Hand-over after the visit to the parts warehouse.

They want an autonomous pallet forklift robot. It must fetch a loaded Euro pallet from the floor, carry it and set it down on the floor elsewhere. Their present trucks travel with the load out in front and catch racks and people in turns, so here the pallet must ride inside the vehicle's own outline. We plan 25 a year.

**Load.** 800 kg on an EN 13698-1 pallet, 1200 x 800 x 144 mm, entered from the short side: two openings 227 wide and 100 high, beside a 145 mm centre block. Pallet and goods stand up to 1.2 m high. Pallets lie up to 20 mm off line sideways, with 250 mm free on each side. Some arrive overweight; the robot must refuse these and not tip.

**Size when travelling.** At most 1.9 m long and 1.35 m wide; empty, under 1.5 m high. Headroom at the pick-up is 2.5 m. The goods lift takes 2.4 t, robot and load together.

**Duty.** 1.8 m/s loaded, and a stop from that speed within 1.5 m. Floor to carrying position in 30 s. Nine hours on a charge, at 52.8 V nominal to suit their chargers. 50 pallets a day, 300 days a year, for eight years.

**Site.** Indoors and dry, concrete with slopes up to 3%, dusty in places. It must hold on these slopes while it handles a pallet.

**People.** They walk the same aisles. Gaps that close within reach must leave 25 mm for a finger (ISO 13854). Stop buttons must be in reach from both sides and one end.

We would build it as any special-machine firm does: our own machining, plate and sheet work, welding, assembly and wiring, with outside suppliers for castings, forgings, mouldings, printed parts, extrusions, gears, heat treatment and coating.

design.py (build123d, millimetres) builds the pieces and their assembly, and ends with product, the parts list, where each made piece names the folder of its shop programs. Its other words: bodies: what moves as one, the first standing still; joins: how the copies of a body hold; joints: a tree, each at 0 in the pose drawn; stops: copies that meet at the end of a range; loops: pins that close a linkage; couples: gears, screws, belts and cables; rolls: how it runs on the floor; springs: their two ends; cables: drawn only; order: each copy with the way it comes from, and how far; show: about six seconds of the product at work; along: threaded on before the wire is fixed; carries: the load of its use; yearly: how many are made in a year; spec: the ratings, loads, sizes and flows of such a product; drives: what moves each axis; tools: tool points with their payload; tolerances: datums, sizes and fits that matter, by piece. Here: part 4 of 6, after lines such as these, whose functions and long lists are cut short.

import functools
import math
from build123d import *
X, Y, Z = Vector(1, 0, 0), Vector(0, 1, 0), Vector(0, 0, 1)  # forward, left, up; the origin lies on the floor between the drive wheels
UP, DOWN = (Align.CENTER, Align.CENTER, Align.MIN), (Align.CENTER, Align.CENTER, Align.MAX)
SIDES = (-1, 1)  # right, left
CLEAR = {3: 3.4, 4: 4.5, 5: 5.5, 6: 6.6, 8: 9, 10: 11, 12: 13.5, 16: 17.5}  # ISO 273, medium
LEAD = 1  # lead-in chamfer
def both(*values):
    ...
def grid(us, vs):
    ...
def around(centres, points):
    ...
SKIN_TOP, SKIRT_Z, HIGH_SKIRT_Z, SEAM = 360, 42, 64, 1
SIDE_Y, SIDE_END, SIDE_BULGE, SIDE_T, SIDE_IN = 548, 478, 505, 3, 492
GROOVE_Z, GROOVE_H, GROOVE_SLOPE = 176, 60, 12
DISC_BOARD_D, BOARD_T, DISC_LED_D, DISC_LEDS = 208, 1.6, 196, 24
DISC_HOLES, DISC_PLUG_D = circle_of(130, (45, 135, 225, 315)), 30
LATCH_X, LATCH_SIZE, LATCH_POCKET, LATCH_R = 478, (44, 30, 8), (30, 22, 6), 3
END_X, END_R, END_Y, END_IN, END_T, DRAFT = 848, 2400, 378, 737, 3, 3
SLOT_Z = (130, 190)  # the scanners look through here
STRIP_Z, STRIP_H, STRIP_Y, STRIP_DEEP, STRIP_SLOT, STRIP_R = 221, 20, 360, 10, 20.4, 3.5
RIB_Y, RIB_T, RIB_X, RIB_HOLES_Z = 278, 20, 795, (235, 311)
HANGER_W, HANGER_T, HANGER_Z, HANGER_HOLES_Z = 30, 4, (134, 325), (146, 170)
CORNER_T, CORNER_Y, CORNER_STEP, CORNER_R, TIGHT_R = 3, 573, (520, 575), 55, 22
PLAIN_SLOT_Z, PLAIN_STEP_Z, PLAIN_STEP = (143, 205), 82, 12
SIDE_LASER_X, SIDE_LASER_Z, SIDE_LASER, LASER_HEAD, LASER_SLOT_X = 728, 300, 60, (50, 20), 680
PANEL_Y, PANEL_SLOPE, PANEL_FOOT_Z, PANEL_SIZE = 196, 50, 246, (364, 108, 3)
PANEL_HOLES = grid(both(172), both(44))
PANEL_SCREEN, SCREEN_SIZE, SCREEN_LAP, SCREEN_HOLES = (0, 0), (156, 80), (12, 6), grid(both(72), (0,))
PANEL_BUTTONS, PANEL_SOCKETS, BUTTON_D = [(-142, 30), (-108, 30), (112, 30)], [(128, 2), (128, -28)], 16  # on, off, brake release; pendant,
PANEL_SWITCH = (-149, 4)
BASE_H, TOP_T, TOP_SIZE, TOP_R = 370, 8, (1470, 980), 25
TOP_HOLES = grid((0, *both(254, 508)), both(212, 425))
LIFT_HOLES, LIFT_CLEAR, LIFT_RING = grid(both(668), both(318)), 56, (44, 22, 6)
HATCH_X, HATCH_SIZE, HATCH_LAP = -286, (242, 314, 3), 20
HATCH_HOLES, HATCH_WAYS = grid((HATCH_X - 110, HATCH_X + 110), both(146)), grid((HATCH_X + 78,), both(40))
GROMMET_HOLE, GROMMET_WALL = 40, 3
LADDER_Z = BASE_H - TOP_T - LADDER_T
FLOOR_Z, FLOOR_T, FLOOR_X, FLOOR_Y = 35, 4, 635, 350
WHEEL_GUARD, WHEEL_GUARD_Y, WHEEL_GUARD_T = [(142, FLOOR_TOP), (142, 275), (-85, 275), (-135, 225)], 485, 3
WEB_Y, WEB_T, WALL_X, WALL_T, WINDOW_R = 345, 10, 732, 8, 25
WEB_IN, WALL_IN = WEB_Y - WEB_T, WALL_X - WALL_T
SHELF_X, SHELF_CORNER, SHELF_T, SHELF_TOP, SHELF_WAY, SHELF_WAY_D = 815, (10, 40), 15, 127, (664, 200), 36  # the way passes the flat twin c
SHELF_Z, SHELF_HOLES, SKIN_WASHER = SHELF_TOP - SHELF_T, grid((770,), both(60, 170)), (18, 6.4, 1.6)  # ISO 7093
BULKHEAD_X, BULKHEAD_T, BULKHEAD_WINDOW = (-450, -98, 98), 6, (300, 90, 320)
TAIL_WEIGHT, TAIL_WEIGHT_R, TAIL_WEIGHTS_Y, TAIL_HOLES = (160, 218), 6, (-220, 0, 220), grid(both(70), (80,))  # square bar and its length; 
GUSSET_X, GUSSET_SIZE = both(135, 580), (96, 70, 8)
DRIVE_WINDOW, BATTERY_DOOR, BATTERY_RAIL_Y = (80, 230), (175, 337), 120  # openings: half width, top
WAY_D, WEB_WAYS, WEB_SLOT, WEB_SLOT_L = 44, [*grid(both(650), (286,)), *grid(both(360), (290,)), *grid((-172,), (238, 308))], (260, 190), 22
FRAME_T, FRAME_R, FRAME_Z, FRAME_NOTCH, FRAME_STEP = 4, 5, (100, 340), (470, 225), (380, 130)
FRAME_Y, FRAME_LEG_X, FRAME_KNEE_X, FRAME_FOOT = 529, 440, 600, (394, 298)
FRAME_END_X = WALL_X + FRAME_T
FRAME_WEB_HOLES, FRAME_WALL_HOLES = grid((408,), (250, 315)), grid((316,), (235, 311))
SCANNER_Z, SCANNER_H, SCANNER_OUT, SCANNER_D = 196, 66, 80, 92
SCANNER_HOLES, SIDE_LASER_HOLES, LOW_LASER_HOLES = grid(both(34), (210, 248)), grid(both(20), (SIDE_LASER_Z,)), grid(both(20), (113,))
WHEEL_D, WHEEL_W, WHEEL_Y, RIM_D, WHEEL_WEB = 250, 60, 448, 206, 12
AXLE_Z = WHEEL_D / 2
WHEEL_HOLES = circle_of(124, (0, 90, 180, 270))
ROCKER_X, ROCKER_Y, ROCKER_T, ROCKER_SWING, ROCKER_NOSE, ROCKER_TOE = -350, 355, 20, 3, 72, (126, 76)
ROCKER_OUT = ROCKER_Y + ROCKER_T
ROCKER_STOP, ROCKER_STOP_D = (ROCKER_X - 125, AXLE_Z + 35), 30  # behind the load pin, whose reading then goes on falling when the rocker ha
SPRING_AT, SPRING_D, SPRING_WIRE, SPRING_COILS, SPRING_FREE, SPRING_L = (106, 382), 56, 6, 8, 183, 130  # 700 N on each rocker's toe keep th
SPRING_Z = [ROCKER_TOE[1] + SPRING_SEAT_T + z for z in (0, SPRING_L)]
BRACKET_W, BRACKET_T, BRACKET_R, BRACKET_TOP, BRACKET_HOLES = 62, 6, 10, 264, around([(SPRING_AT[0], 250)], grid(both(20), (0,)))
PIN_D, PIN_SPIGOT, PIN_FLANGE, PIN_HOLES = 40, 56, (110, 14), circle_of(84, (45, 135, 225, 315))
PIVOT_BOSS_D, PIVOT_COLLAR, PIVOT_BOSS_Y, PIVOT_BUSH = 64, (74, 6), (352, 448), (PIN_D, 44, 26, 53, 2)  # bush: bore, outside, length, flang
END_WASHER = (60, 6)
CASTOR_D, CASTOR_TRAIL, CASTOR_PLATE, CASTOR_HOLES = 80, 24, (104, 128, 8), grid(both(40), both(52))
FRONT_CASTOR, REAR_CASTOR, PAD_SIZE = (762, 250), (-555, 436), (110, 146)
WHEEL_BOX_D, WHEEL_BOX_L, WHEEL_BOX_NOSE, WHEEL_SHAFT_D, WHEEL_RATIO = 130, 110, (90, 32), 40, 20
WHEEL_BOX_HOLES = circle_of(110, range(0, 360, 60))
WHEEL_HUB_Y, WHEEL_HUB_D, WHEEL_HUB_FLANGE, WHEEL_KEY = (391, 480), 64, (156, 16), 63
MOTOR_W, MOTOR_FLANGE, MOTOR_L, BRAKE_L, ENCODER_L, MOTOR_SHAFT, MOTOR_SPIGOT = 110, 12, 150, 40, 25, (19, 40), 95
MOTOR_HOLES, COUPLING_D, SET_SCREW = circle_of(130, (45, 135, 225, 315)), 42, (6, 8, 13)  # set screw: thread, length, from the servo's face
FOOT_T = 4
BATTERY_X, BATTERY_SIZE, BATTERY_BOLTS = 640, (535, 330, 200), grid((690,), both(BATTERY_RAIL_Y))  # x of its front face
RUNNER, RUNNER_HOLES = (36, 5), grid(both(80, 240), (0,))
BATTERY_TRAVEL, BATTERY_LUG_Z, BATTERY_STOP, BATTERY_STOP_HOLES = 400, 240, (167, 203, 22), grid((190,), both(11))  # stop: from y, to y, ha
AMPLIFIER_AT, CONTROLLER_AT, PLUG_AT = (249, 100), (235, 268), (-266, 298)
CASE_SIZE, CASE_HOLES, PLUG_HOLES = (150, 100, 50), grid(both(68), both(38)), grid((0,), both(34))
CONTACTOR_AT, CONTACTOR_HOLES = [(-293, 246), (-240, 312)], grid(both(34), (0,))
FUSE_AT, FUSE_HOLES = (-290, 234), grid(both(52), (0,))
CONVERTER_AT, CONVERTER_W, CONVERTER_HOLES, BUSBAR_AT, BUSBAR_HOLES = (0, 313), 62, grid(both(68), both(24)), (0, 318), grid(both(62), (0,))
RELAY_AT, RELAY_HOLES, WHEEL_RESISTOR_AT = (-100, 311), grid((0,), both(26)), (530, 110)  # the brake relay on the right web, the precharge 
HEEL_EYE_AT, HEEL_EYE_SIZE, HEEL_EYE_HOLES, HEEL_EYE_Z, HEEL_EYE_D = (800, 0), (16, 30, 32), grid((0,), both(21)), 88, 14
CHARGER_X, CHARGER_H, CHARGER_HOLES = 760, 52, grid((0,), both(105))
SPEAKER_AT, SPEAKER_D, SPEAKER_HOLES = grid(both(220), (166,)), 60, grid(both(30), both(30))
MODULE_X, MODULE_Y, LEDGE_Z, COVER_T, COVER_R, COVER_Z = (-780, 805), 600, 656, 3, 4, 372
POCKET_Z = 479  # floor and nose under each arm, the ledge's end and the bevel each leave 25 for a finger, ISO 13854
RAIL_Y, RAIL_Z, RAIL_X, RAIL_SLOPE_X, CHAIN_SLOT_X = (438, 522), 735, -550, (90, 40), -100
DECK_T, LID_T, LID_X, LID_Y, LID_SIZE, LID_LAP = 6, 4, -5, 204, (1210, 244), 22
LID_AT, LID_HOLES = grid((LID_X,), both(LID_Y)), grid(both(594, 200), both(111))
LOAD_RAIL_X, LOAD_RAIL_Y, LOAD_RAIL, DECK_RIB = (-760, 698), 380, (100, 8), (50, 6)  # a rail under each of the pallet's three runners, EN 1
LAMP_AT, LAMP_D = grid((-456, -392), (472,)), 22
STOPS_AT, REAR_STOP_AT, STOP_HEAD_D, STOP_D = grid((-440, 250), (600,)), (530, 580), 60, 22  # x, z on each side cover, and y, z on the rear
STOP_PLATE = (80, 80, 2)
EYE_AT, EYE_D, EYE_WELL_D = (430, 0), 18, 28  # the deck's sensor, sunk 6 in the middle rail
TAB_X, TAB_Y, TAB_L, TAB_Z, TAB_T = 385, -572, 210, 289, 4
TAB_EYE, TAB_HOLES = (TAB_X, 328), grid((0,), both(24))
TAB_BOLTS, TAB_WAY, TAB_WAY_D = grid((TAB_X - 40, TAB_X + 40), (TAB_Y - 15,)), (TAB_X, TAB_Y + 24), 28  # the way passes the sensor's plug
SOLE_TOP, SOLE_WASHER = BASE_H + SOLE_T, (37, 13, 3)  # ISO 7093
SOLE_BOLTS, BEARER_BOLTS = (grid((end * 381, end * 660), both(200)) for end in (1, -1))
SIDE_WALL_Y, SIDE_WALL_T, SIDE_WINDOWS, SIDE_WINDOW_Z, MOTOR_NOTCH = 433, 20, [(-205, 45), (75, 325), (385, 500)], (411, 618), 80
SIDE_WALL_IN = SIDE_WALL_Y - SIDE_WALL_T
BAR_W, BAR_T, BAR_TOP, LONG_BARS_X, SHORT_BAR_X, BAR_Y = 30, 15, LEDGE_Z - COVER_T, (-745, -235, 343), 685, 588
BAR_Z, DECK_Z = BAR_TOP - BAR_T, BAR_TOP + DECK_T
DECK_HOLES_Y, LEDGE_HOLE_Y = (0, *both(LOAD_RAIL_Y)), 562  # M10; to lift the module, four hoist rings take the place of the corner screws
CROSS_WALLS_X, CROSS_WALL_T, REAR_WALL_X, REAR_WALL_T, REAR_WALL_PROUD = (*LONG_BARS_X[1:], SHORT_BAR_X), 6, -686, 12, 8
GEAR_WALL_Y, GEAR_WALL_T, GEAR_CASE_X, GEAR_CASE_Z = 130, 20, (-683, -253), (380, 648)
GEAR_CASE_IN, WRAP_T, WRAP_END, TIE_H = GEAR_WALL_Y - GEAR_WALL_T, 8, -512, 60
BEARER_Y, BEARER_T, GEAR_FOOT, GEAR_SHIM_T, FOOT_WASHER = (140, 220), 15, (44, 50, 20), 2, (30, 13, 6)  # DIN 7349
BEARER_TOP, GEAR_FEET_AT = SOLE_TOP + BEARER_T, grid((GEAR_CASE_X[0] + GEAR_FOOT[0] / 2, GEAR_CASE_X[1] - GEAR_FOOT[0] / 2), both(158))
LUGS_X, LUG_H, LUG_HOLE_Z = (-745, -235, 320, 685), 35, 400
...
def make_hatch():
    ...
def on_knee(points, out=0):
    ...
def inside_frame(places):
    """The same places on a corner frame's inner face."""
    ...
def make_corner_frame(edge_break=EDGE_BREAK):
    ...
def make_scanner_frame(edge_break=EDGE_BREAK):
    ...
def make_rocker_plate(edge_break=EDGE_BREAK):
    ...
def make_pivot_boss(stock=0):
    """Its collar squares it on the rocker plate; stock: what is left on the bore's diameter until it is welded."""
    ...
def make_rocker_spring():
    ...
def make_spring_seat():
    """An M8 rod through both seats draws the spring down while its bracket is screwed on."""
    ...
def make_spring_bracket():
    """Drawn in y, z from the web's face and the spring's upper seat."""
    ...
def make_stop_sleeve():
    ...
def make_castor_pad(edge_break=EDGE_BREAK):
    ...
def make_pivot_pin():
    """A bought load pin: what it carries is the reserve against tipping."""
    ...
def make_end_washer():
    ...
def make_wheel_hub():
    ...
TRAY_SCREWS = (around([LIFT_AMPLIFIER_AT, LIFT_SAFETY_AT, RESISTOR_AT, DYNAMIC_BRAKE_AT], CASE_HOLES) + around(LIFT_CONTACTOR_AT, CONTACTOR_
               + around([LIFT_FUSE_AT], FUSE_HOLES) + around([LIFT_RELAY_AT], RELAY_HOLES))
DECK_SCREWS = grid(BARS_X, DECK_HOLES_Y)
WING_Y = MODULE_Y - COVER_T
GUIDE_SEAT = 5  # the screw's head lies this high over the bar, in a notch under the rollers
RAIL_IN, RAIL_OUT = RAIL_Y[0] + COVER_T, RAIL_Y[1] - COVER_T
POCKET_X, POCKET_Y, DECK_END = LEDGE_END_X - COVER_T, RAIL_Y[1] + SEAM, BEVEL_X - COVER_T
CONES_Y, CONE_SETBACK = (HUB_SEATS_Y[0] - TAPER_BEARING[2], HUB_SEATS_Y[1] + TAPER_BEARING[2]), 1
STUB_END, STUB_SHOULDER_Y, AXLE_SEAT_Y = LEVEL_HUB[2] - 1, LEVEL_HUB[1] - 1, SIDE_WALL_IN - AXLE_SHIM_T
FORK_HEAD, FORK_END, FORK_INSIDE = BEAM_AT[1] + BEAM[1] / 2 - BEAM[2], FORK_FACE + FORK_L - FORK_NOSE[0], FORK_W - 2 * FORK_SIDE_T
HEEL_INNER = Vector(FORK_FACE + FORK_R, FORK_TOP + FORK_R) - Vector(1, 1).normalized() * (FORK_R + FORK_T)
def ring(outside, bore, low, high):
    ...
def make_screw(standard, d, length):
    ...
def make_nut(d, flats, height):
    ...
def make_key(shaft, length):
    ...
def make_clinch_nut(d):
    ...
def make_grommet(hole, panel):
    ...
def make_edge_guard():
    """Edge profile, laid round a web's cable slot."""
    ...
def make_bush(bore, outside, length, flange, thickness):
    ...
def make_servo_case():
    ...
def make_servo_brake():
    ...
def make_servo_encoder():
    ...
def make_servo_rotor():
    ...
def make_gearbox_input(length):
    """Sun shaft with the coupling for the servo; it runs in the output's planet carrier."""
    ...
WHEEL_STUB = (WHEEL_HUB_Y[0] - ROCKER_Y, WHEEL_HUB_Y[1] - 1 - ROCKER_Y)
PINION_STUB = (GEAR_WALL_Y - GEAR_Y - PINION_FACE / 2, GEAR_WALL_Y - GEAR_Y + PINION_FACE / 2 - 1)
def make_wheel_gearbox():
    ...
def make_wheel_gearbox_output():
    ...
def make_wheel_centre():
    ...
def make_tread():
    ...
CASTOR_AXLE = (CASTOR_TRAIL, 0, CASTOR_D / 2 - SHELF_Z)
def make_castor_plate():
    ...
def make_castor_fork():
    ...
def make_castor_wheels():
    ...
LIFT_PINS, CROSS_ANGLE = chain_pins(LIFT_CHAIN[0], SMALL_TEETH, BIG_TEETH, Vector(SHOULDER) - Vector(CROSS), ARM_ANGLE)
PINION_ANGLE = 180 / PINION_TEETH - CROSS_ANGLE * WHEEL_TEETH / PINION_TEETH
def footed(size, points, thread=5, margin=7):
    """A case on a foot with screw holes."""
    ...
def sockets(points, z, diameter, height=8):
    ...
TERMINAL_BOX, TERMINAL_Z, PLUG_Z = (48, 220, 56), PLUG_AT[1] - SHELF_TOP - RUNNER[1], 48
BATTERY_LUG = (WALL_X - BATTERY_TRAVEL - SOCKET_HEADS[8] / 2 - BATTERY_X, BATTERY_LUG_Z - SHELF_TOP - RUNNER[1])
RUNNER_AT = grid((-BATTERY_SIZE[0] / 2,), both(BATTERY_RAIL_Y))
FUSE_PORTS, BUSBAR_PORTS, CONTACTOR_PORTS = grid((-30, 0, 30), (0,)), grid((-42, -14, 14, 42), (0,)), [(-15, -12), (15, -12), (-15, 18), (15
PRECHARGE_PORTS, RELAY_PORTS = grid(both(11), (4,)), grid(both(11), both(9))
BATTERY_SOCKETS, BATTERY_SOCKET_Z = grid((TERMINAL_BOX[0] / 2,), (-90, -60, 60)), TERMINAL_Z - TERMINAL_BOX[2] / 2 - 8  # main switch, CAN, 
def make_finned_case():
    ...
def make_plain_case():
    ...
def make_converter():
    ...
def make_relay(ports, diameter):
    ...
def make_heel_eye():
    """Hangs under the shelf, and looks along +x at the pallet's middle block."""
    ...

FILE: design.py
def make_contactor():
    with BuildPart() as contactor:
        footed((54, 58, 60), CONTACTOR_HOLES)
        sockets(CONTACTOR_PORTS, 60, 18)
    return contactor.part


def make_fuse():
    with BuildPart() as holder:
        footed((88, 40, 30), FUSE_HOLES)
        sockets(FUSE_PORTS, 30, 20)
    return holder.part


def make_busbar():
    with BuildPart() as bar:
        footed((110, 36, 30), BUSBAR_HOLES)
        sockets(BUSBAR_PORTS, 30, 20)
    return bar.part


def make_battery():
    length, width, height = BATTERY_SIZE
    with BuildPart() as battery:
        extrude(Plane.YZ * window(*both(width / 2), 0, height, 8), -length)
        bolts = around([(-BATTERY_X, 0)], BATTERY_BOLTS)
        extrude(Plane.XY.offset(-RUNNER[1]) * window(0, bolts[0][0] + 12, *both(BATTERY_RAIL_Y + 12)), RUNNER[1] + FOOT_T)
        drill(on_top(bolts, FOOT_T), CLEAR[8], RUNNER[1] + FOOT_T)
        drill(on_top(around(RUNNER_AT, RUNNER_HOLES), 0, -1), 4, 8)
        drill(pair([BATTERY_LUG], width / 2), 8, 12)
        extrude(Plane.XY.offset(height / 3) * strip([(0, -60), (45, -60), (45, 60), (0, 60)], 8, 4), 9, both=True)  # its handle
        with Locations((TERMINAL_BOX[0] / 2, 0, TERMINAL_Z)):
            Box(*TERMINAL_BOX)
            Cylinder(13, TERMINAL_BOX[1] + 16, rotation=(90, 0, 0))
        sockets(BATTERY_SOCKETS, BATTERY_SOCKET_Z, 12)
    return battery.part


def make_battery_plug():
    with BuildPart() as plug:
        footed((40, 52, PLUG_Z), PLUG_HOLES)
        with Locations((0, 0, PLUG_Z)):
            Box(100, 56, 26)
        with Locations((0, 0, PLUG_Z + 13)):
            Box(2, 56, 2, align=DOWN, mode=Mode.SUBTRACT)  # where its halves part
    return plug.part


def make_charger():
    with BuildPart() as block:
        footed((60, 190, CHARGER_H), CHARGER_HOLES, 6, 9)
        with Locations(*on_top(grid((0,), both(50)), CHARGER_H)):
            Box(50, 70, 2, align=UP)  # the plates hang below the skirt, where the dock's tongue meets them
        with Locations((0, 0, CHARGER_H)):
            Box(30, 16, 2, align=UP)  # the pilot: shorter, it makes last and breaks first
    return block.part


def make_speaker():
    with BuildPart() as speaker:
        Box(72, 72, FOOT_T, align=UP)
        add(revolved((0, 0), (SPEAKER_D + 4, 0), (SPEAKER_D + 4, 6), (40, 18), (40, 30), (0, 30)))
        Cone(SPEAKER_D / 2, 8, 12, align=UP, mode=Mode.SUBTRACT)
        drill(on_top(SPEAKER_HOLES, FOOT_T), CLEAR[4], FOOT_T)
    return speaker.part


def make_led_strip():
    with BuildPart() as tape:
        extrude(bow_band(STRIP_DEEP + 0.05, STRIP_DEEP + 3, STRIP_Y), 6, both=True)
    return tape.part


def knee_feet(points):
    drill([Pos(along, z, 0) * Rot(180, 0, 0) for along, z in points], 5, 12)


def knee_block(half, z0, z1, out):
    """A D-shaped body on the frame's slanted face: x along it, y up, z out."""
    with BuildSketch(mode=Mode.PRIVATE) as plan:
        add(window(-half, half, 0, out))
        with Locations((0, out)):
            Circle(half)
    extrude(Plane.XZ.offset(-z0) * plan.sketch, z1 - z0, dir=Y)

def make_scanner():
    with BuildPart() as scanner:
        knee_block(SCANNER_D / 2, SCANNER_Z, SCANNER_Z + SCANNER_H, SCANNER_OUT)
        with Locations(facing((0, SCANNER_Z, SCANNER_OUT), -Y)):
            Cone(SCANNER_D / 2 - 1, SCANNER_D / 2 - 10, 48, align=UP)  # its window
        knee_feet(SCANNER_HOLES)
    return scanner.part


def make_low_laser():
    z = LOW_LASER_HOLES[0][1]
    with BuildPart() as laser:
        knee_block(30, z - 10, z + 10, SCANNER_OUT)
        with Locations(facing((0, z, SCANNER_OUT), -Y)):
            Cylinder(30, z - SKIRT_Z + 6, align=UP)
        knee_feet(LOW_LASER_HOLES)
    return laser.part


def make_side_laser(hand=-1):
    centre = KNEE.to_local_coords(Vector(SIDE_LASER_X, CORNER_Y - CORNER_T - 1 - SIDE_LASER / 2, SIDE_LASER_Z))
    with BuildPart() as laser:
        with Locations((0, SIDE_LASER_Z, 0)):
            Box(56, 30, centre.Z - 16, align=UP)
        with Locations(Pos(hand * centre.X, centre.Y, centre.Z) * Rot(0, hand * 45, 0)):
            Box(SIDE_LASER, SIDE_LASER, SIDE_LASER)
            Cylinder(LASER_HEAD[0] / 2, SIDE_LASER / 2 + LASER_HEAD[1], align=UP)
        knee_feet(SIDE_LASER_HOLES)
    return laser.part


def make_panel_unit(head, height, thread, depth):
    """Lamp, button, socket or sensor that a nut holds in one hole."""
    return revolved((0, -depth), (thread, -depth, 1), (thread, 0), (head, 0), (head, height, min(height, head / 4) / 2), (0, height))


def make_pendant_socket():
    """With the jumper plug that stands in it while no pendant does."""
    return revolved((0, -18), (BUTTON_D, -18, 1), (BUTTON_D, 0), (26, 0), (26, 12, 1), (22, 12), (22, 20), (15, 40), (19, 40), (19, 46, 2), (0, 46))


def make_stop_body():
    return revolved((0, -13), (STOP_D, -13), (STOP_D, 0), (29.5, 0), (29.5, 11, 1), (18.3, 11), (18.3, 4), (0, 4))


def make_stop_head(diameter):
    with BuildPart() as head:
        add(revolved((0, 9), (18, 9), (18, 16), (diameter, 16, 1.5), (diameter, 29), (0, 29)))
        fillet(head.edges().group_by(Axis.Z)[-1], 7)
        add(ring(diameter - 17, diameter - 19, 28.5, 29), mode=Mode.SUBTRACT)
    return head.part


def make_stop_contacts():
    with BuildPart() as contacts:
        with Locations((0, 0, -13)):
            Box(29.5, 29.5, 6, align=DOWN)
            Box(20, 29.5, 34, align=DOWN)
    return contacts.part


def make_screen():
    with BuildPart() as screen:
        with BuildSketch():
            RectangleRounded(*SCREEN_SIZE, 4)
            holes(SCREEN_HOLES, CLEAR[3])
        extrude(amount=2)
        Box(*(size - 2 * lap for size, lap in zip(SCREEN_SIZE, SCREEN_LAP)), 14, align=DOWN)
    return screen.part


def make_tab_eye():
    with BuildPart() as eye:
        footed((46, 36, 22), TAB_HOLES, 4)
        sockets([(0, 0)], 22, 24, 3)
    return eye.part


def make_reader():
    with BuildPart() as reader:
        Box(40, 20, 12, align=UP)
        drill(on_top(READER_HOLES, 12), CLEAR[4], 12)
    return reader.part


def make_switch(diameter):
    return revolved((0, -SWITCH_L), (diameter, -SWITCH_L), (diameter, 0, 0.5), (0, 0))


# ---- Where the copies stand: right before left, front before rear
HERE, ENDS, FLANKS, FLIP = [Location()], [Location(), Rot(0, 0, 180)], [Rot(0, 0, 180), Location()], Rot(180, 0, 0)


def within(outer, inner):
    return [a * b for a in outer for b in inner]


def raised(places, *heights):
    return within(places, [Pos(0, 0, z) for z in heights])


def upright(*faces):
    """Plates drawn in x, z, by the y of their left faces."""
    return [Location(Plane.XZ.offset(-y)) for y in faces]


def uprights(outside, thickness):
    return upright(thickness - outside, outside)


def across(*faces):
    """Plates drawn in y, z, by the x of their rear faces."""
    return [Location(Plane.YZ.offset(x)) for x in faces]


def spun(centre, y, way, angle=0):
    """z along y, and x raised by the angle."""
    return Pos(centre[0], 0, centre[1]) * Rot(0, -angle, 0) * facing((0, y, 0), way * Y)


def pair(centres, y, out=1, angle=0):
    """On both sides of the robot, with z pointing outboard or inboard."""
    return [spun(centre, side * y, side * out, angle) for side in SIDES for centre in centres]


def mirrored(places):
    flip = lambda v: (v.X, -v.Y, v.Z)
    return [facing(flip(place.position), flip(place.z_axis.direction)) for place in places]


DISCS = within(FLANKS, [disc_place()])
LATCHES = within(FLANKS, on_side(grid(both(LATCH_X), (GROOVE_Z,)), FRAME_Y + SIDE_T, 1))
PANEL = [Rot(0, 0, 180) * panel_plane().location]
PANEL_FACE = raised(PANEL, PANEL_SIZE[2])
STOP_FACES = pair(STOPS_AT, MODULE_Y) + on_end([REAR_STOP_AT], MODULE_X[0], -1)
STOPS = raised(STOP_FACES, STOP_PLATE[2])
BUTTONS, SOCKETS, MAIN_SWITCH = (within(PANEL_FACE, on_top(points, 0)) for points in (PANEL_BUTTONS, PANEL_SOCKETS, [PANEL_SWITCH]))
BATTERY = [Pos(BATTERY_X, 0, SHELF_TOP + RUNNER[1])]
KNEES = within(ENDS, mirrored(on_knee([(0, 0)])))
CASTORS = on_top(grid(FRONT_CASTOR[:1], both(FRONT_CASTOR[1])) + grid(REAR_CASTOR[:1], both(REAR_CASTOR[1])), SHELF_Z)
WHEEL_BOXES, WHEELS = pair([(0, AXLE_Z)], ROCKER_Y), pair([(0, AXLE_Z)], WHEEL_Y)
LIFT_BOX = [spun(GEARBOX, -GEAR_WALL_Y, 1)]
LIFT_OUTPUT = [spun(GEARBOX, -GEAR_WALL_Y, 1, PINION_ANGLE)]
SERVOS = pair([(0, AXLE_Z)], ROCKER_Y - WHEEL_BOX_L, angle=90) + [spun(GEARBOX, -GEAR_WALL_Y - GEARBOX_L, 1, 90)]
CROSS_SHAFTS = pair([CROSS], 0, angle=CROSS_ANGLE)
INNER_HOUSINGS, OUTER_HOUSINGS = pair([CROSS], GEAR_WALL_Y, -1), pair([CROSS], OUTER_BEARING_Y)
HOUSINGS = INNER_HOUSINGS + OUTER_HOUSINGS
AXLES, HUBS, TIP_PINS = pair([SHOULDER], 0), pair([SHOULDER], 0, angle=ARM_ANGLE), pair([TIP], 0)
ARMS, ARM_COVERS = raised(HUBS, ARM_Y), raised(HUBS, ARM_Y + ARM_PLATE_T + BAND[0])
BIG_SPROCKETS = pair([SHOULDER], LIFT_CHAIN_Y, -1, ARM_ANGLE)
CRADLE = [Pos(TIP[0], 0, TIP[1])]
FORKS = within(CRADLE, upright(*both(FORK_Y)))
CHEEK_BANDS = within(CRADLE, uprights(CHEEK_Y - CHEEK_T, BAND[0]))
LAMPS, DECK_EYE = on_end(LAMP_AT, MODULE_X[1], 1), on_top([EYE_AT], DECK_Z)
LIMIT_LUGS, STOW_LUGS = (on_top(grid(at[:1], both(at[1])), z) for at, z in ((LIMIT_AT, LIMIT_LUG_Z), (STOW_AT, STOW_LUG_Z)))
EITHER_FACE = raised([FLIP, Location()], SWITCH_LUG_T / 2)
SPRINGS = on_top(grid(SPRING_AT[:1], both(SPRING_AT[1])), SPRING_Z[0])
GEAR_SHIMS = [Pos(x, y, BEARER_TOP) * FLANKS[y > 0] for x, y in GEAR_FEET_AT]
TIP_BOSSES = pair([TIP], 0, angle=ARM_ANGLE)
STANDOFFS = on_top(around([INTERFACE_AT], INTERFACE_HOLES), SOLE_TOP)
BUFFER_POSTS = on_top(grid(BUFFER_AT[:1], both(BUFFER_AT[1])), SOLE_TOP)
LIDS = [on_top([at], DECK_Z)[0] for at in LID_AT]
LATCH_NUTS = on_side([(LATCH_X, GROOVE_Z)], FRAME_Y - FRAME_T, -1)

PLACES = {
    "Floor": [Pos(0, 0, FLOOR_Z)],
    "Wheel guard": [*upright(-WEB_Y), *upright(WHEEL_GUARD_Y)],
    "Web": uprights(WEB_Y, WEB_T),
    "Bulkhead": across(*(x - BULKHEAD_T / 2 for x in BULKHEAD_X)),
    "Toe plate": within(ENDS, across(FLOOR_X - BULKHEAD_T)),
    "Battery rail": upright(*both(BATTERY_RAIL_Y)),
    "Shelf": raised(ENDS, SHELF_Z),
    "End wall": within(ENDS, across(WALL_IN)),
    "Gusset": [Location(Plane((x, side * WEB_Y, LADDER_Z), side * Y, -side * X)) for side in SIDES for x in GUSSET_X],
    "Ladder": [Pos(0, 0, LADDER_Z)],
    "Lifting ring": on_top(LIFT_HOLES, BASE_H - TOP_T),
    "Tail weight": on_top(grid((BULKHEAD_T - FLOOR_X,), TAIL_WEIGHTS_Y), 0),
    "Top plate": [Pos(0, 0, BASE_H - TOP_T)],
    "Hatch": [Pos(0, 0, BASE_H)],
    "Grommet": on_top(HATCH_WAYS, BASE_H),
    "Web grommet": pair(WEB_WAYS, WEB_IN),
    "Edge guard": pair([WEB_SLOT], WEB_IN),
    "Shelf grommet": on_top([SHELF_WAY], SHELF_Z),

    "Pivot pin": pair([PIVOT], WEB_IN),
    "Pivot washer": pair([PIVOT], PIVOT_BOSS_Y[1] + PIVOT_BUSH[4] + 0.1),
    "Stop sleeve": pair([ROCKER_STOP], WEB_Y),
    "Rocker plate": uprights(ROCKER_OUT, ROCKER_T),
    "Pivot boss": pair([PIVOT], PIVOT_BOSS_Y[0]),
    "Inner pivot bush": pair([PIVOT], PIVOT_BOSS_Y[0], -1),
    "Outer pivot bush": pair([PIVOT], PIVOT_BOSS_Y[1]),
    "Castor pad": [place * turn for place, turn in zip(CASTORS[2:], FLANKS)],
    "Pad gusset": [Location(Plane((REAR_CASTOR[0], side * ROCKER_OUT, SHELF_TOP), side * Y, side * X)) for side in SIDES],
    "Rocker spring": SPRINGS, "Lower spring seat": SPRINGS, "Upper spring seat": within(raised(SPRINGS, SPRING_L), [FLIP]),
    "Spring bracket": [Pos(SPRING_AT[0], side * WEB_Y, SPRING_Z[1]) * turn for side, turn in zip(SIDES, FLANKS)],
    "Wheel gearbox": WHEEL_BOXES,
    "Wheel gearbox input": pair([(0, AXLE_Z)], ROCKER_Y, angle=90),
    "Wheel gearbox output": WHEEL_BOXES,
    "Wheel key": within(WHEEL_BOXES, [key_seat(WHEEL_SHAFT_D, sum(WHEEL_STUB) / 2)]),
    "Wheel hub": pair([(0, AXLE_Z)], WHEEL_HUB_Y[0]),
    "Hub washer": pair([(0, AXLE_Z)], WHEEL_HUB_Y[1]),
    "Wheel centre": WHEELS,
    "Tread": WHEELS,
    **dict.fromkeys(("Servo", "Servo rotor", "Servo brake", "Servo encoder"), SERVOS),
    **dict.fromkeys(("Castor plate", "Castor fork"), CASTORS),
    "Castor wheels": within(CASTORS, [facing(CASTOR_AXLE, Y)]),

    "Battery": BATTERY,
    "Battery runner": within(BATTERY, on_top(RUNNER_AT, 0, -1)),
    "Battery stop": [Location(Plane((WALL_X + FOOT_T / 2, 0, BATTERY_LUG_Z), side * Y, X)) for side in SIDES],
    "Battery plug": on_side([PLUG_AT], -WEB_Y, -1),
    "Amplifier": pair([AMPLIFIER_AT], WEB_Y) + on_top([LIFT_AMPLIFIER_AT], TRAY_TOP),
    "Computer": on_side([CONTROLLER_AT], -WEB_Y, -1),
    "Safety controller": on_side([CONTROLLER_AT], WEB_Y, 1),
    "Contactor": on_side(CONTACTOR_AT, WEB_Y, 1) + on_top(LIFT_CONTACTOR_AT, TRAY_TOP),
    "Main fuse": on_side([FUSE_AT], -WEB_Y, -1),
    "Lift fuse": on_top([LIFT_FUSE_AT], TRAY_TOP),
    "Converter": on_side([CONVERTER_AT], -WEB_Y, -1),
    "Precharge relay": on_side([RELAY_AT], WEB_Y, 1),
    "Brake relay": on_side([RELAY_AT], -WEB_Y, -1) + on_top([LIFT_RELAY_AT], TRAY_TOP),
    "Dynamic brake": on_top([DYNAMIC_BRAKE_AT], TRAY_TOP),
    "Lift safety module": on_top([LIFT_SAFETY_AT], TRAY_TOP),
    "Pallet sensor": on_top([HEEL_EYE_AT], SHELF_Z, -1),
    "Busbar": on_side([BUSBAR_AT], WEB_Y, 1),
    "Charging contacts": on_top([(CHARGER_X, 0)], SHELF_Z, -1),
    "Speaker": on_end(SPEAKER_AT, WALL_IN, -1),

    "Corner frame": ENDS, "Upper corner": ENDS, "Lower corner": ENDS,
    "Scanner frame": ENDS, "Upper scanner corner": ENDS, "Lower scanner corner": ENDS,
    "Corner nut": within(ENDS, LATCH_NUTS), "Scanner corner nut": within(ENDS, mirrored(LATCH_NUTS)),
    "Scanner": KNEES, "Side laser": KNEES, "Low laser": KNEES,
    "Front skin": ENDS[:1], "Rear skin": ENDS[1:], "Front lower skin": ENDS[:1], "Lower skin": ENDS[1:],
    "Lower skin washer": within(ENDS, on_top(SHELF_HOLES, SLOT_Z[0])),
    "Skin rib": within(ENDS, [Pos(0, y, 0) for y in both(RIB_Y)]),
    "Skin hanger": within(ENDS, [Pos(0, y, 0) * across(WALL_X)[0] for y in both(RIB_Y)]),
    "Light bar": raised(ENDS, STRIP_Z),
    "LED strip": raised(ENDS, STRIP_Z),
    "Operator panel": PANEL,
    "Panel nut": within(PANEL, on_top(PANEL_HOLES, -END_T, -1)),
    "Screen": within(PANEL_FACE, [Pos(PANEL_SCREEN)]),
    "Button": BUTTONS, "Button nut": within(raised(BUTTONS, -PANEL_SIZE[2]), [FLIP]),
    "Pendant socket": SOCKETS[:1], "Pendant socket nut": within(raised(SOCKETS[:1], -PANEL_SIZE[2]), [FLIP]),
    "Socket": SOCKETS[1:], "Socket nut": within(raised(SOCKETS[1:], -PANEL_SIZE[2]), [FLIP]),
    "Main switch": MAIN_SWITCH, "Main switch nut": within(raised(MAIN_SWITCH, -PANEL_SIZE[2]), [FLIP]),
    "Side skin": FLANKS,
    "Light board": DISCS, "Light ring": raised(DISCS, BOARD_T), "Light cap": raised(DISCS, BOARD_T),
    "Latch plate": LATCHES,
    "Stop plate": STOP_FACES,
    "Stop body": STOPS, "Stop contacts": STOPS, "Stop head": STOPS,
    "Stop nut": within(raised(STOP_FACES, -COVER_T), [FLIP]),

    "Sole": [Pos(0, 0, BASE_H)],
    "Sole washer": on_top(SOLE_BOLTS, SOLE_TOP) + on_top(BEARER_BOLTS, BEARER_TOP),
    "Bearer": within([Pos(0, 0, BEARER_TOP - BEARER_T / 2)], [FLIP, Location()]),
    **dict.fromkeys(("Side wall", "Wall tail"), uprights(SIDE_WALL_Y, SIDE_WALL_T)),
    "Wall grommet": pair(WALL_WAYS, SIDE_WALL_IN),
    "Gear wall": uprights(GEAR_WALL_Y, GEAR_WALL_T),
    "Gear wrap": upright(0),
    "Gear tie": across(GEAR_CASE_X[1] - WRAP_T),
    "Gear shim": GEAR_SHIMS, "Gear foot": raised(GEAR_SHIMS, GEAR_SHIM_T), "Gear foot washer": raised(GEAR_SHIMS, GEAR_SHIM_T + GEAR_FOOT[2]),
    "Side wall dowel": [place for side in SIDES for place in on_side(around([CROSS], HOUSING_DOWEL), side * SIDE_WALL_IN, side)
                        + on_side(around([SHOULDER], AXLE_DOWEL), side * (AXLE_SEAT_Y + FRAME_DOWEL_L / 2), -side)],
    "Gear wall dowel": pair(around([CROSS], HOUSING_DOWEL), GEAR_CASE_IN + FRAME_DOWEL_L / 2, -1),
    "Gearbox dowel": on_side(around([GEARBOX], GEARBOX_DOWEL), FRAME_DOWEL_L / 2 - GEAR_WALL_Y, -1),
    "Cross wall": across(*(x - CROSS_WALL_T / 2 for x in CROSS_WALLS_X)),
    "Rear wall": across(REAR_WALL_X - REAR_WALL_T),
    "Long bar": on_top(grid(LONG_BARS_X, (0,)), BAR_TOP),
    "Short bar": on_top([(SHORT_BAR_X, 0)], BAR_TOP),
    "Cover lug": on_top([(x, side * (WING_Y - BAR_T / 2)) for side in SIDES for x in LUGS_X], SOLE_TOP),
    "Buffer post": BUFFER_POSTS,
    "Buffer rib": [Location(Plane((BUFFER_AT[0], 0, 0), side * Y, side * X)) for side in SIDES],
    "Rest block": on_top(grid((REAR_WALL_X,), both(FORK_Y)), BAR_TOP),
    **dict.fromkeys(("Buffer stud", "Buffer"), raised(BUFFER_POSTS, BUFFER_POST[1]) + on_top(RESTS_AT, BAR_TOP)),
    "Chain guide": [Pos(LONG_BARS_X[-1], 0, BAR_TOP) * place for place in upright(*both(LIFT_CHAIN_Y))],
    "Sensor tab": HERE,
    "Tab grommet": on_top([TAB_WAY], BASE_H),
    "Tab sensor": on_side([TAB_EYE], TAB_Y, -1),
    "Counterweight": across(*(REAR_WALL_X - REAR_WALL_T - k * WEIGHT_T for k in range(1, WEIGHTS + 1))),
    "Tray": [Pos(0, 0, SOLE_TOP)],
    "Tray nut": on_top(TRAY_SCREWS, SOLE_TOP, -1),
    "Standoff": STANDOFFS,
    "Interface board": on_top([INTERFACE_AT], SOLE_TOP + STANDOFF[1]),
    "Brake resistor": on_top([RESISTOR_AT], TRAY_TOP) + on_side([WHEEL_RESISTOR_AT], WEB_IN, -1),

    "Lift gearbox": LIFT_BOX,
    "Lift gearbox input": [spun(GEARBOX, -GEAR_WALL_Y, 1, 90)],
    "Lift gearbox output": LIFT_OUTPUT,
    "Pinion": raised(LIFT_OUTPUT, PINION_STUB[0]),
    "Pinion washer": raised(LIFT_OUTPUT, PINION_STUB[0] + PINION_FACE),
    "Gear wheel": CROSS_SHAFTS[:1],
    "Bearing housing": INNER_HOUSINGS, "Outer housing": OUTER_HOUSINGS, "Bearing shim": raised(OUTER_HOUSINGS, ROLLER_BEARING[2] + END_FLOAT),
    "Roller bearing inner ring": HOUSINGS, "Roller bearing outer ring": HOUSINGS,
    "Cross shaft": CROSS_SHAFTS,
    "Spacer": raised(HOUSINGS, ROLLER_BEARING[2]),
    "Small sprocket": raised(CROSS_SHAFTS, LIFT_CHAIN_Y),
    "Shaft washer": raised(CROSS_SHAFTS, SMALL_HUB[2]),
    "Lift chain": [spun(CROSS, y, -1) for y in both(LIFT_CHAIN_Y)],

    "Axle": AXLES,
    "Axle shim": raised(AXLES, AXLE_SEAT_Y),
    "Cone spacer": raised(AXLES, HUB_SEATS_Y[0] - CONE_SETBACK),
    "Seal sleeve": raised(AXLES, CONES_Y[1]),
    "Fixed sprocket": raised(AXLES, LEVEL_CHAIN_Y),
    "Axle cap": raised(AXLES, LEVEL_HUB[2]),
    **dict.fromkeys(("Taper cup", "Taper cone"), pair([SHOULDER], HUB_SEATS_Y[0], -1) + pair([SHOULDER], HUB_SEATS_Y[1])),
    "Hub seal": pair([SHOULDER], HUB_Y[0] + LEAD + SEAL_W, -1) + pair([SHOULDER], HUB_Y[1] - LEAD - SEAL_W),
    "Shoulder hub": HUBS,
    "Guard disc": raised(HUBS, GUARD_DISC_Y[0]),
    "Big sprocket": BIG_SPROCKETS,
    "Hub dowel": within(HUBS, on_top(HUB_DOWELS, ARM_Y + ARM_PLATE_T - DOWEL[1])),
    "Encoder ring": raised(HUBS, HUB_Y[0] + LEAD),
    "Encoder reader": pair([READER_AT], SIDE_WALL_Y),
    "Limit lug": within([Pos(0, 0, LIMIT_LUG_Z)], [FLIP, Location()]), "Stow lug": STOW_LUGS,
    "Limit switch": raised(LIMIT_LUGS, LIMIT_Z - LIMIT_LUG_Z), "Stow switch": raised(STOW_LUGS, STOW_Z - STOW_LUG_Z),
    "Limit nut": within(LIMIT_LUGS, EITHER_FACE), "Stow nut": within(STOW_LUGS, EITHER_FACE),
    "Arm plate": ARMS,
    "Arm band": within(raised(ARMS, ARM_PLATE_T), [Location(), Pos(ARM_L, 0, 0) * Rot(0, 0, 180)]),
    "Arm post": within(ARMS, on_top(ARM_POSTS, ARM_PLATE_T)),
    "Tip boss": TIP_BOSSES,
    **dict.fromkeys(("Tip bearing inner ring", "Tip bearing outer ring"), raised(TIP_BOSSES, TIP_BEARING_Y)),
    "Tip circlip": raised(TIP_BOSSES, TIP_SEAT_Y[1]),
    "Level chain": [spun(SHOULDER, y, -1) for y in both(LEVEL_CHAIN_Y)],
    "Arm cover": ARM_COVERS,
    "Tip cap": within(ARM_COVERS, [Pos(ARM_L, 0, COVER_T)]),

    "Tip pin": TIP_PINS,
    "Tip shim": raised(TIP_PINS, CHEEK_Y),
    "Tip sprocket": raised(TIP_PINS, LEVEL_CHAIN_Y),
    "Tip washer": raised(TIP_PINS, LEVEL_HUB[2]),
    "Cheek plate": within(CRADLE, uprights(CHEEK_IN + CHEEK_T, CHEEK_T) + uprights(CHEEK_Y, CHEEK_T)),
    "Cheek band": CHEEK_BANDS,
    "Cheek back": within(CHEEK_BANDS, [Pos(CHEEK_BACK, CHEEK_LOW + BAND[1])]),
    "Cheek boss": raised(TIP_PINS, CHEEK_IN),
    "Beam": within(CRADLE, [spun(BEAM_AT, 0, -1)]),
    "Fork top": FORKS, "Fork back": FORKS,
    "Fork side": raised(FORKS, FORK_INSIDE / 2, -FORK_W / 2),
    "Heel plate": within(FORKS, [Location(Plane(HEEL_INNER, (-1, -1, 0), (-1, 1, 0)))]),
    "Shank plate": within(CRADLE, on_top(grid(BEAM_AT[:1], both(FORK_Y)), SHANK_PLATE_Z - SHANK_PLATE_T / 2)),
    "Fork cap": within(CRADLE, on_top(grid(BEAM_AT[:1], both(FORK_Y)), FORK_HEAD - FORK_T)),
    "Fork nose": within(CRADLE, on_top(grid((FORK_END,), both(FORK_Y)), FORK_TOP - FORK_NOSE[1])),

    "Deck": [Pos(0, 0, BAR_TOP)],
    "Deck rib": upright(0),
    "Load rail": on_top(grid((0,), both(LOAD_RAIL_Y)), DECK_Z), "Middle rail": [Pos(0, 0, DECK_Z)],
    "Inner rail wall": uprights(RAIL_IN, COVER_T),
    "Outer rail wall": uprights(RAIL_Y[1], COVER_T),
    "Rail top": uprights(RAIL_OUT, RAIL_OUT - RAIL_IN),
    "Lid": LIDS,
    "Right cover": HERE, "Left cover": HERE, "Front cover": HERE,
    "Pocket floor": within([Pos(0, 0, POCKET_Z - COVER_T / 2)], [FLIP, Location()]),
    "Pocket wall": [Location(Plane((POCKET_X + COVER_T / 2, 0, 0), side * Y, side * X)) for side in SIDES],
    "Rear cover": across(MODULE_X[0]),
    "Lamp": LAMPS, "Lamp nut": within(raised(LAMPS, -COVER_T), [FLIP]),
    "Deck sensor": DECK_EYE, "Deck sensor nut": within(raised(DECK_EYE, -DECK_T), [FLIP]),
}

FRAME_SEATS = on_side(FRAME_WEB_HOLES, WEB_Y + FRAME_T, 1) + on_end(FRAME_WALL_HOLES, FRAME_END_X, 1)
SCREWS = {  # standard, thread, length, places; all that hold running gear, lift drive, arms and weights are class 10.9 and set with threadlocker
    "Top plate screw": ("ISO10642", 8, 20, on_top(TOP_HOLES, BASE_H)),
    "Hatch screw": ("ISO10642", 4, 10, on_top(HATCH_HOLES, BASE_H + HATCH_SIZE[2])),
    "Tail weight screw": ("ISO4017", 12, 25, on_end(TAIL_SCREWS, -FLOOR_X, -1)),
    "Spring bracket screw": ("ISO4762", 8, 16, pair(BRACKET_HOLES, WEB_Y + BRACKET_T)),

    "Pin screw": ("ISO4762", 10, 25, pair(around([PIVOT], PIN_HOLES), WEB_IN - PIN_FLANGE[1], -1)),
    "Pivot bolt": ("ISO4017", 16, 30, raised(PLACES["Pivot washer"], END_WASHER[1])),
    "Stop screw": ("ISO4762", 12, 45, pair([ROCKER_STOP], ROCKER_OUT + 2)),
    "Wheel gearbox screw": ("ISO4762", 8, 35, within(WHEEL_BOXES, on_top(WHEEL_BOX_HOLES, ROCKER_T))),
    "Servo screw": ("ISO4762", 8, 25, within(SERVOS, on_top(MOTOR_HOLES, -MOTOR_FLANGE, -1))),
    "Coupling screw": ("ISO4026", *SET_SCREW[:2], within(SERVOS, [facing((COUPLING_D / 2 - 1, 0, SET_SCREW[2]), X)])),
    "Hub bolt": ("ISO4017", 16, 30, raised(PLACES["Hub washer"], END_WASHER[1])),
    "Wheel bolt": ("ISO4017", 12, 25, within(WHEELS, on_top(WHEEL_HOLES, WHEEL_WEB / 2))),
    "Castor bolt": ("ISO4017", 10, 20, within(CASTORS, on_top(CASTOR_HOLES, -CASTOR_PLATE[2], -1))),
    "Battery screw": ("ISO4017", 8, 20, on_top(BATTERY_BOLTS, SHELF_TOP + RUNNER[1] + FOOT_T)),
    "Runner screw": ("ISO10642", 4, 10, within(PLACES["Battery runner"], on_top(RUNNER_HOLES, RUNNER[1]))),
    "Battery lug screw": ("ISO4762", 8, 10, within(BATTERY, pair([BATTERY_LUG], BATTERY_SIZE[1] / 2))),
    "Battery stop screw": ("ISO7380", 6, 12, within(PLACES["Battery stop"], on_top(BATTERY_STOP_HOLES, FOOT_T / 2))),
    "Pallet sensor screw": ("ISO4762", 4, 12, within(PLACES["Pallet sensor"], on_top(HEEL_EYE_HOLES, FOOT_T))),
    "Case screw": ("ISO4762", 5, 12, pair(CASE_SCREWS, WEB_Y + FOOT_T) + on_side(RIGHT_SCREWS, -WEB_Y - FOOT_T, -1) + on_side(LEFT_SCREWS, WEB_Y + FOOT_T, 1)),
    "Resistor screw": ("ISO4762", 5, 12, on_side(INNER_SCREWS, WEB_IN - FOOT_T, -1)),
    "Charger screw": ("ISO4762", 6, 16, within(PLACES["Charging contacts"], on_top(CHARGER_HOLES, FOOT_T))),
    "Speaker screw": ("ISO4762", 4, 10, within(PLACES["Speaker"], on_top(SPEAKER_HOLES, FOOT_T))),
    "Frame screw": ("ISO7380", 8, 12, within(ENDS, FRAME_SEATS + mirrored(FRAME_SEATS))),
    "Corner screw": ("TAPPING", 4.2, 16, within(ENDS, inside_frame(boss_places(PLAIN_SLOT_Z, True) + boss_places(PLAIN_SLOT_Z, False)))),
    "Scanner corner screw": ("TAPPING", 4.2, 16, within(ENDS, mirrored(inside_frame(boss_places(SLOT_Z, True) + boss_places(SLOT_Z, False))))),
    "Dimple screw": ("TAPPING", 4.2, 9.5, within(ENDS, mirrored([dimple_place()]))),
    "Laser screw": ("ISO7380", 5, 12, within(KNEES, on_top(SCANNER_HOLES + SIDE_LASER_HOLES + LOW_LASER_HOLES, -FRAME_T, -1))),
    "Lower skin screw": ("ISO7380", 6, 16, raised(PLACES["Lower skin washer"], SKIN_WASHER[2])),
    "Rib screw": ("TAPPING", 4.2, 16, within(ENDS, on_end(grid(both(RIB_Y), RIB_HOLES_Z), WALL_X, -1))),
    "Hanger screw": ("ISO7380", 6, 12, within(ENDS, on_end(grid(both(RIB_Y), HANGER_HOLES_Z), HANGER_FACE, 1))),
    "Panel screw": ("ISO7380", 4, 12, within(PANEL_FACE, on_top(PANEL_HOLES, 0))),
    "Screen screw": ("ISO7045", 3, 5, within(PLACES["Screen"], on_top(SCREEN_HOLES, 2))),
    "Disc screw": ("ISO7380", 4, 10, within(DISCS, on_top(DISC_HOLES, -SIDE_T, -1))),
    "Latch screw": ("ISO7380", 6, 16, raised(LATCHES, LATCH_SIZE[2] - LATCH_POCKET[2])),
    "Sole screw": ("ISO4762", 12, 30, on_top(SOLE_BOLTS, SOLE_TOP + SOLE_WASHER[2])),
    "Bearer screw": ("ISO4762", 12, 45, on_top(BEARER_BOLTS, BEARER_TOP + SOLE_WASHER[2])),
    "Gear foot screw": ("ISO4762", 12, 40, raised(PLACES["Gear foot washer"], FOOT_WASHER[2])),
    "Weight screw": ("ISO10642", 10, 70, on_end(WEIGHT_HOLES, REAR_WALL_X - REAR_WALL_T - WEIGHTS * WEIGHT_T, -1)),
    "Tab bolt": ("ISO7380", 6, 10, on_top(TAB_BOLTS, BASE_H - TAB_T, -1)),
    "Tab screw": ("ISO4762", 4, 8, within(PLACES["Tab sensor"], on_top(TAB_HOLES, FOOT_T))),
    "Tray screw": ("ISO7380", 5, 6, on_top(TRAY_HOLES, TRAY_TOP)),
    "Device screw": ("ISO4762", 5, 10, on_top(TRAY_SCREWS, TRAY_TOP + FOOT_T)),
    "Board screw": ("ISO7045", 3, 8, raised(STANDOFFS, STANDOFF[1] + BOARD_T)),
    "Lift gearbox screw": ("ISO4762", 12, 35, within(LIFT_BOX, on_top(GEARBOX_HOLES, -GEARBOX_FLANGE[1], -1))),
    "Pinion bolt": ("ISO4017", 16, 35, raised(PLACES["Pinion washer"], SHAFT_WASHER[1])),
    "Housing screw": ("ISO4762", 12, 40, within(INNER_HOUSINGS, on_top(HOUSING_HOLES, 0, -1))),
    "Outer housing screw": ("ISO10642", 8, 25, within(OUTER_HOUSINGS, on_top(HOUSING_HOLES, SIDE_WALL_Y + OUTER_FLANGE_T - OUTER_BEARING_Y))),
    "Guide screw": ("ISO7380", 5, 16, on_top(grid(LONG_BARS_X[-1:], both(LIFT_CHAIN_Y)), BAR_TOP + GUIDE_SEAT)),
    "Shaft bolt": ("ISO4017", 16, 35, raised(PLACES["Shaft washer"], SHAFT_WASHER[1])),
    "Axle screw": ("ISO4762", 12, 35, within(AXLES, on_top(AXLE_HOLES, AXLE_SEAT_Y - AXLE_FLANGE[1], -1))),
    "Axle cap screw": ("ISO10642", 12, 40, raised(AXLES, MODULE_Y + 1)),
    "Hub screw": ("ISO4762", 10, 70, within(HUBS, on_top(HUB_HOLES, LIFT_CHAIN_Y - LIFT_TOOTH_W / 2 + HUB_SINK[1], -1))),
    "Tip boss screw": ("ISO10642", 8, 25, within(TIP_BOSSES, on_top(TIP_BOSS_HOLES, TIP_BOSS[1], -1))),
    "Reader screw": ("ISO7380", 4, 20, within(PLACES["Encoder reader"], on_top(READER_HOLES, 12))),
    "Arm cover screw": ("ISO7380", 6, 12, within(ARM_COVERS, on_top(ARM_POSTS, COVER_T))),
    "Tip cap screw": ("ISO7380", 3, 6, within(PLACES["Tip cap"], on_top(TIP_CAP_HOLES, TIP_CAP[2]))),
    "Tip pin screw": ("ISO10642", 10, 30, within(TIP_PINS, on_top(TIP_HOLES, CHEEK_IN - TIP_FLANGE[1], -1))),
    "Tip washer screw": ("ISO10642", 8, 20, raised(PLACES["Tip washer"], TIP_WASHER[1])),
    "Deck screw": ("ISO10642", 10, 25, on_top(DECK_SCREWS, DECK_Z + LOAD_RAIL[1])),
    "Lid screw": ("ISO10642", 5, 10, within(LIDS, on_top(LID_HOLES, LID_T))),
    "Cover screw": ("ISO7380", 6, 12, pair(grid(LUGS_X, (LUG_HOLE_Z,)), MODULE_Y) + on_top(grid(LONG_BARS_X, both(LEDGE_HOLE_Y)), LEDGE_Z)
                    + on_end(REAR_COVER_HOLES, MODULE_X[0], -1) + on_end(FRONT_COVER_HOLES, MODULE_X[1], 1)),
}
PLACES.update({name: screw[3] for name, screw in SCREWS.items()})


def placed(name, piece=None):
    piece = piece or make_screw(*SCREWS[name][:3])
    return [place * piece for place in PLACES[name]]


if __name__ == "__main__":
    assembly = Compound(children=[
        *placed("Floor", make_floor()),  # Floor
        *placed("Web", make_web()),  # Web
        *placed("Bulkhead", make_bulkhead()),  # Bulkhead
        *placed("Toe plate", make_toe_plate()),  # Toe plate
        *placed("Battery rail", make_battery_rail()),  # Battery rail
        *placed("Shelf", make_shelf()),  # Shelf
        *placed("End wall", make_end_wall()),  # End wall
        *placed("Gusset", make_gusset()),  # Gusset
        *placed("Ladder", make_ladder()),  # Ladder
        *placed("Lifting ring", make_lifting_ring()),  # Lifting ring
        *placed("Tail weight", make_tail_weight()),  # Tail weight
        *placed("Wheel guard", make_wheel_guard()),  # Wheel guard
        *placed("Top plate", make_top_plate()),  # Top plate
        *placed("Hatch", make_hatch()),  # Hatch
        *placed("Grommet", make_grommet(GROMMET_HOLE, HATCH_SIZE[2])),  # Grommet
        *placed("Web grommet", make_grommet(WAY_D, WEB_T)),  # Web grommet
        *placed("Edge guard", make_edge_guard()),  # Edge guard
        *placed("Shelf grommet", make_grommet(SHELF_WAY_D, SHELF_T)),  # Shelf grommet
        *placed("Pivot pin", make_pivot_pin()),  # Pivot pin
        *placed("Pivot washer", make_end_washer()),  # Pivot washer
        *placed("Stop sleeve", make_stop_sleeve()),  # Stop sleeve
        *placed("Rocker plate", make_rocker_plate()),  # Rocker plate
        *placed("Pivot boss", make_pivot_boss()),  # Pivot boss
        *placed("Inner pivot bush", make_bush(*PIVOT_BUSH)),  # Inner pivot bush
        *placed("Outer pivot bush", make_bush(*PIVOT_BUSH)),  # Outer pivot bush
        *placed("Castor pad", make_castor_pad()),  # Castor pad
        *placed("Pad gusset", make_gusset()),  # Pad gusset
        *placed("Lower spring seat", make_spring_seat()),  # Lower spring seat
        *placed("Rocker spring", make_rocker_spring()),  # Rocker spring
        *placed("Upper spring seat", make_spring_seat()),  # Upper spring seat
        *placed("Spring bracket", make_spring_bracket()),  # Spring bracket
        *placed("Wheel gearbox", make_wheel_gearbox()),  # Wheel gearbox
        *placed("Wheel gearbox input", make_gearbox_input(WHEEL_BOX_L)),  # Wheel gearbox input
        *placed("Wheel gearbox output", make_wheel_gearbox_output()),  # Wheel gearbox output
        *placed("Wheel key", make_key(WHEEL_SHAFT_D, WHEEL_KEY)),  # Wheel key
        *placed("Wheel hub", make_wheel_hub()),  # Wheel hub
        *placed("Hub washer", make_end_washer()),  # Hub washer
        *placed("Wheel centre", make_wheel_centre()),  # Wheel centre
        *placed("Tread", make_tread()),  # Tread
        *placed("Servo", make_servo_case()),  # Servo
        *placed("Servo rotor", make_servo_rotor()),  # Servo rotor
        *placed("Servo brake", make_servo_brake()),  # Servo brake
        *placed("Servo encoder", make_servo_encoder()),  # Servo encoder
        *placed("Castor plate", make_castor_plate()),  # Castor plate
        *placed("Castor fork", make_castor_fork()),  # Castor fork
        *placed("Castor wheels", make_castor_wheels()),  # Castor wheels
        *placed("Battery", make_battery()),  # Battery
        *placed("Battery runner", make_battery_runner()),  # Battery runner
        *placed("Battery stop", make_battery_stop()),  # Battery stop
        *placed("Battery plug", make_battery_plug()),  # Battery plug
        *placed("Amplifier", make_finned_case()),  # Amplifier
        *placed("Computer", make_plain_case()),  # Computer
        *placed("Safety controller", make_plain_case()),  # Safety controller
        *placed("Contactor", make_contactor()),  # Contactor
        *placed("Main fuse", make_fuse()),  # Main fuse
        *placed("Lift fuse", make_fuse()),  # Lift fuse
        *placed("Converter", make_converter()),  # Converter
        *placed("Precharge relay", make_relay(PRECHARGE_PORTS, 16)),  # Precharge relay
        *placed("Brake relay", make_relay(RELAY_PORTS, 12)),  # Brake relay
        *placed("Dynamic brake", make_finned_case()),  # Dynamic brake
        *placed("Lift safety module", make_plain_case()),  # Lift safety module
        *placed("Pallet sensor", make_heel_eye()),  # Pallet sensor
        *placed("Busbar", make_busbar()),  # Busbar
        *placed("Charging contacts", make_charger()),  # Charging contacts
        *placed("Speaker", make_speaker()),  # Speaker
        *placed("Corner frame", make_corner_frame()),  # Corner frame
        *placed("Upper corner", make_upper_corner()),  # Upper corner
        *placed("Lower corner", make_lower_corner()),  # Lower corner
        *placed("Scanner frame", make_scanner_frame()),  # Scanner frame
        *placed("Upper scanner corner", make_upper_scanner_corner()),  # Upper scanner corner
        *placed("Lower scanner corner", make_lower_scanner_corner()),  # Lower scanner corner
        *placed("Corner nut", make_clinch_nut(6)),  # Corner nut
        *placed("Scanner corner nut", make_clinch_nut(6)),  # Scanner corner nut
        *placed("Scanner", make_scanner()),  # Scanner
        *placed("Side laser", make_side_laser()),  # Side laser
        *placed("Low laser", make_low_laser()),  # Low laser
        *placed("Front skin", make_front_skin()),  # Front skin
        *placed("Rear skin", make_rear_skin()),  # Rear skin
        *placed("Lower skin", make_lower_skin()),  # Lower skin
        *placed("Front lower skin", make_front_lower_skin()),  # Front lower skin
        *placed("Lower skin washer", ring(*SKIN_WASHER[:2], 0, SKIN_WASHER[2])),  # Lower skin washer
        *placed("Skin rib", make_skin_rib()),  # Skin rib
        *placed("Skin hanger", make_skin_hanger()),  # Skin hanger
        *placed("Light bar", make_light_bar()),  # Light bar
        *placed("LED strip", make_led_strip()),  # LED strip
        *placed("Operator panel", make_operator_panel()),  # Operator panel
        *placed("Panel nut", make_nut(4, 7, 3.2)),  # Panel nut
        *placed("Screen", make_screen()),  # Screen
        *placed("Button", make_panel_unit(20, 4, BUTTON_D, 22)),  # Button
        *placed("Button nut", make_nut(BUTTON_D, 19, 4)),  # Button nut
        *placed("Socket", make_panel_unit(22, 22, BUTTON_D, 18)),  # Socket
        *placed("Socket nut", make_nut(BUTTON_D, 19, 4)),  # Socket nut
        *placed("Pendant socket", make_pendant_socket()),  # Pendant socket
        *placed("Pendant socket nut", make_nut(BUTTON_D, 19, 4)),  # Pendant socket nut
        *placed("Main switch", make_panel_unit(20, 10, BUTTON_D, 22)),  # Main switch
        *placed("Main switch nut", make_nut(BUTTON_D, 19, 4)),  # Main switch nut
        *placed("Side skin", make_side_skin()),  # Side skin
        *placed("Light board", make_light_board()),  # Light board
        *placed("Light ring", make_light_ring()),  # Light ring
        *placed("Light cap", make_light_cap()),  # Light cap
        *placed("Latch plate", make_latch_plate()),  # Latch plate
        *placed("Stop plate", make_stop_plate()),  # Stop plate
        *placed("Stop body", make_stop_body()),  # Stop body
        *placed("Stop contacts", make_stop_contacts()),  # Stop contacts
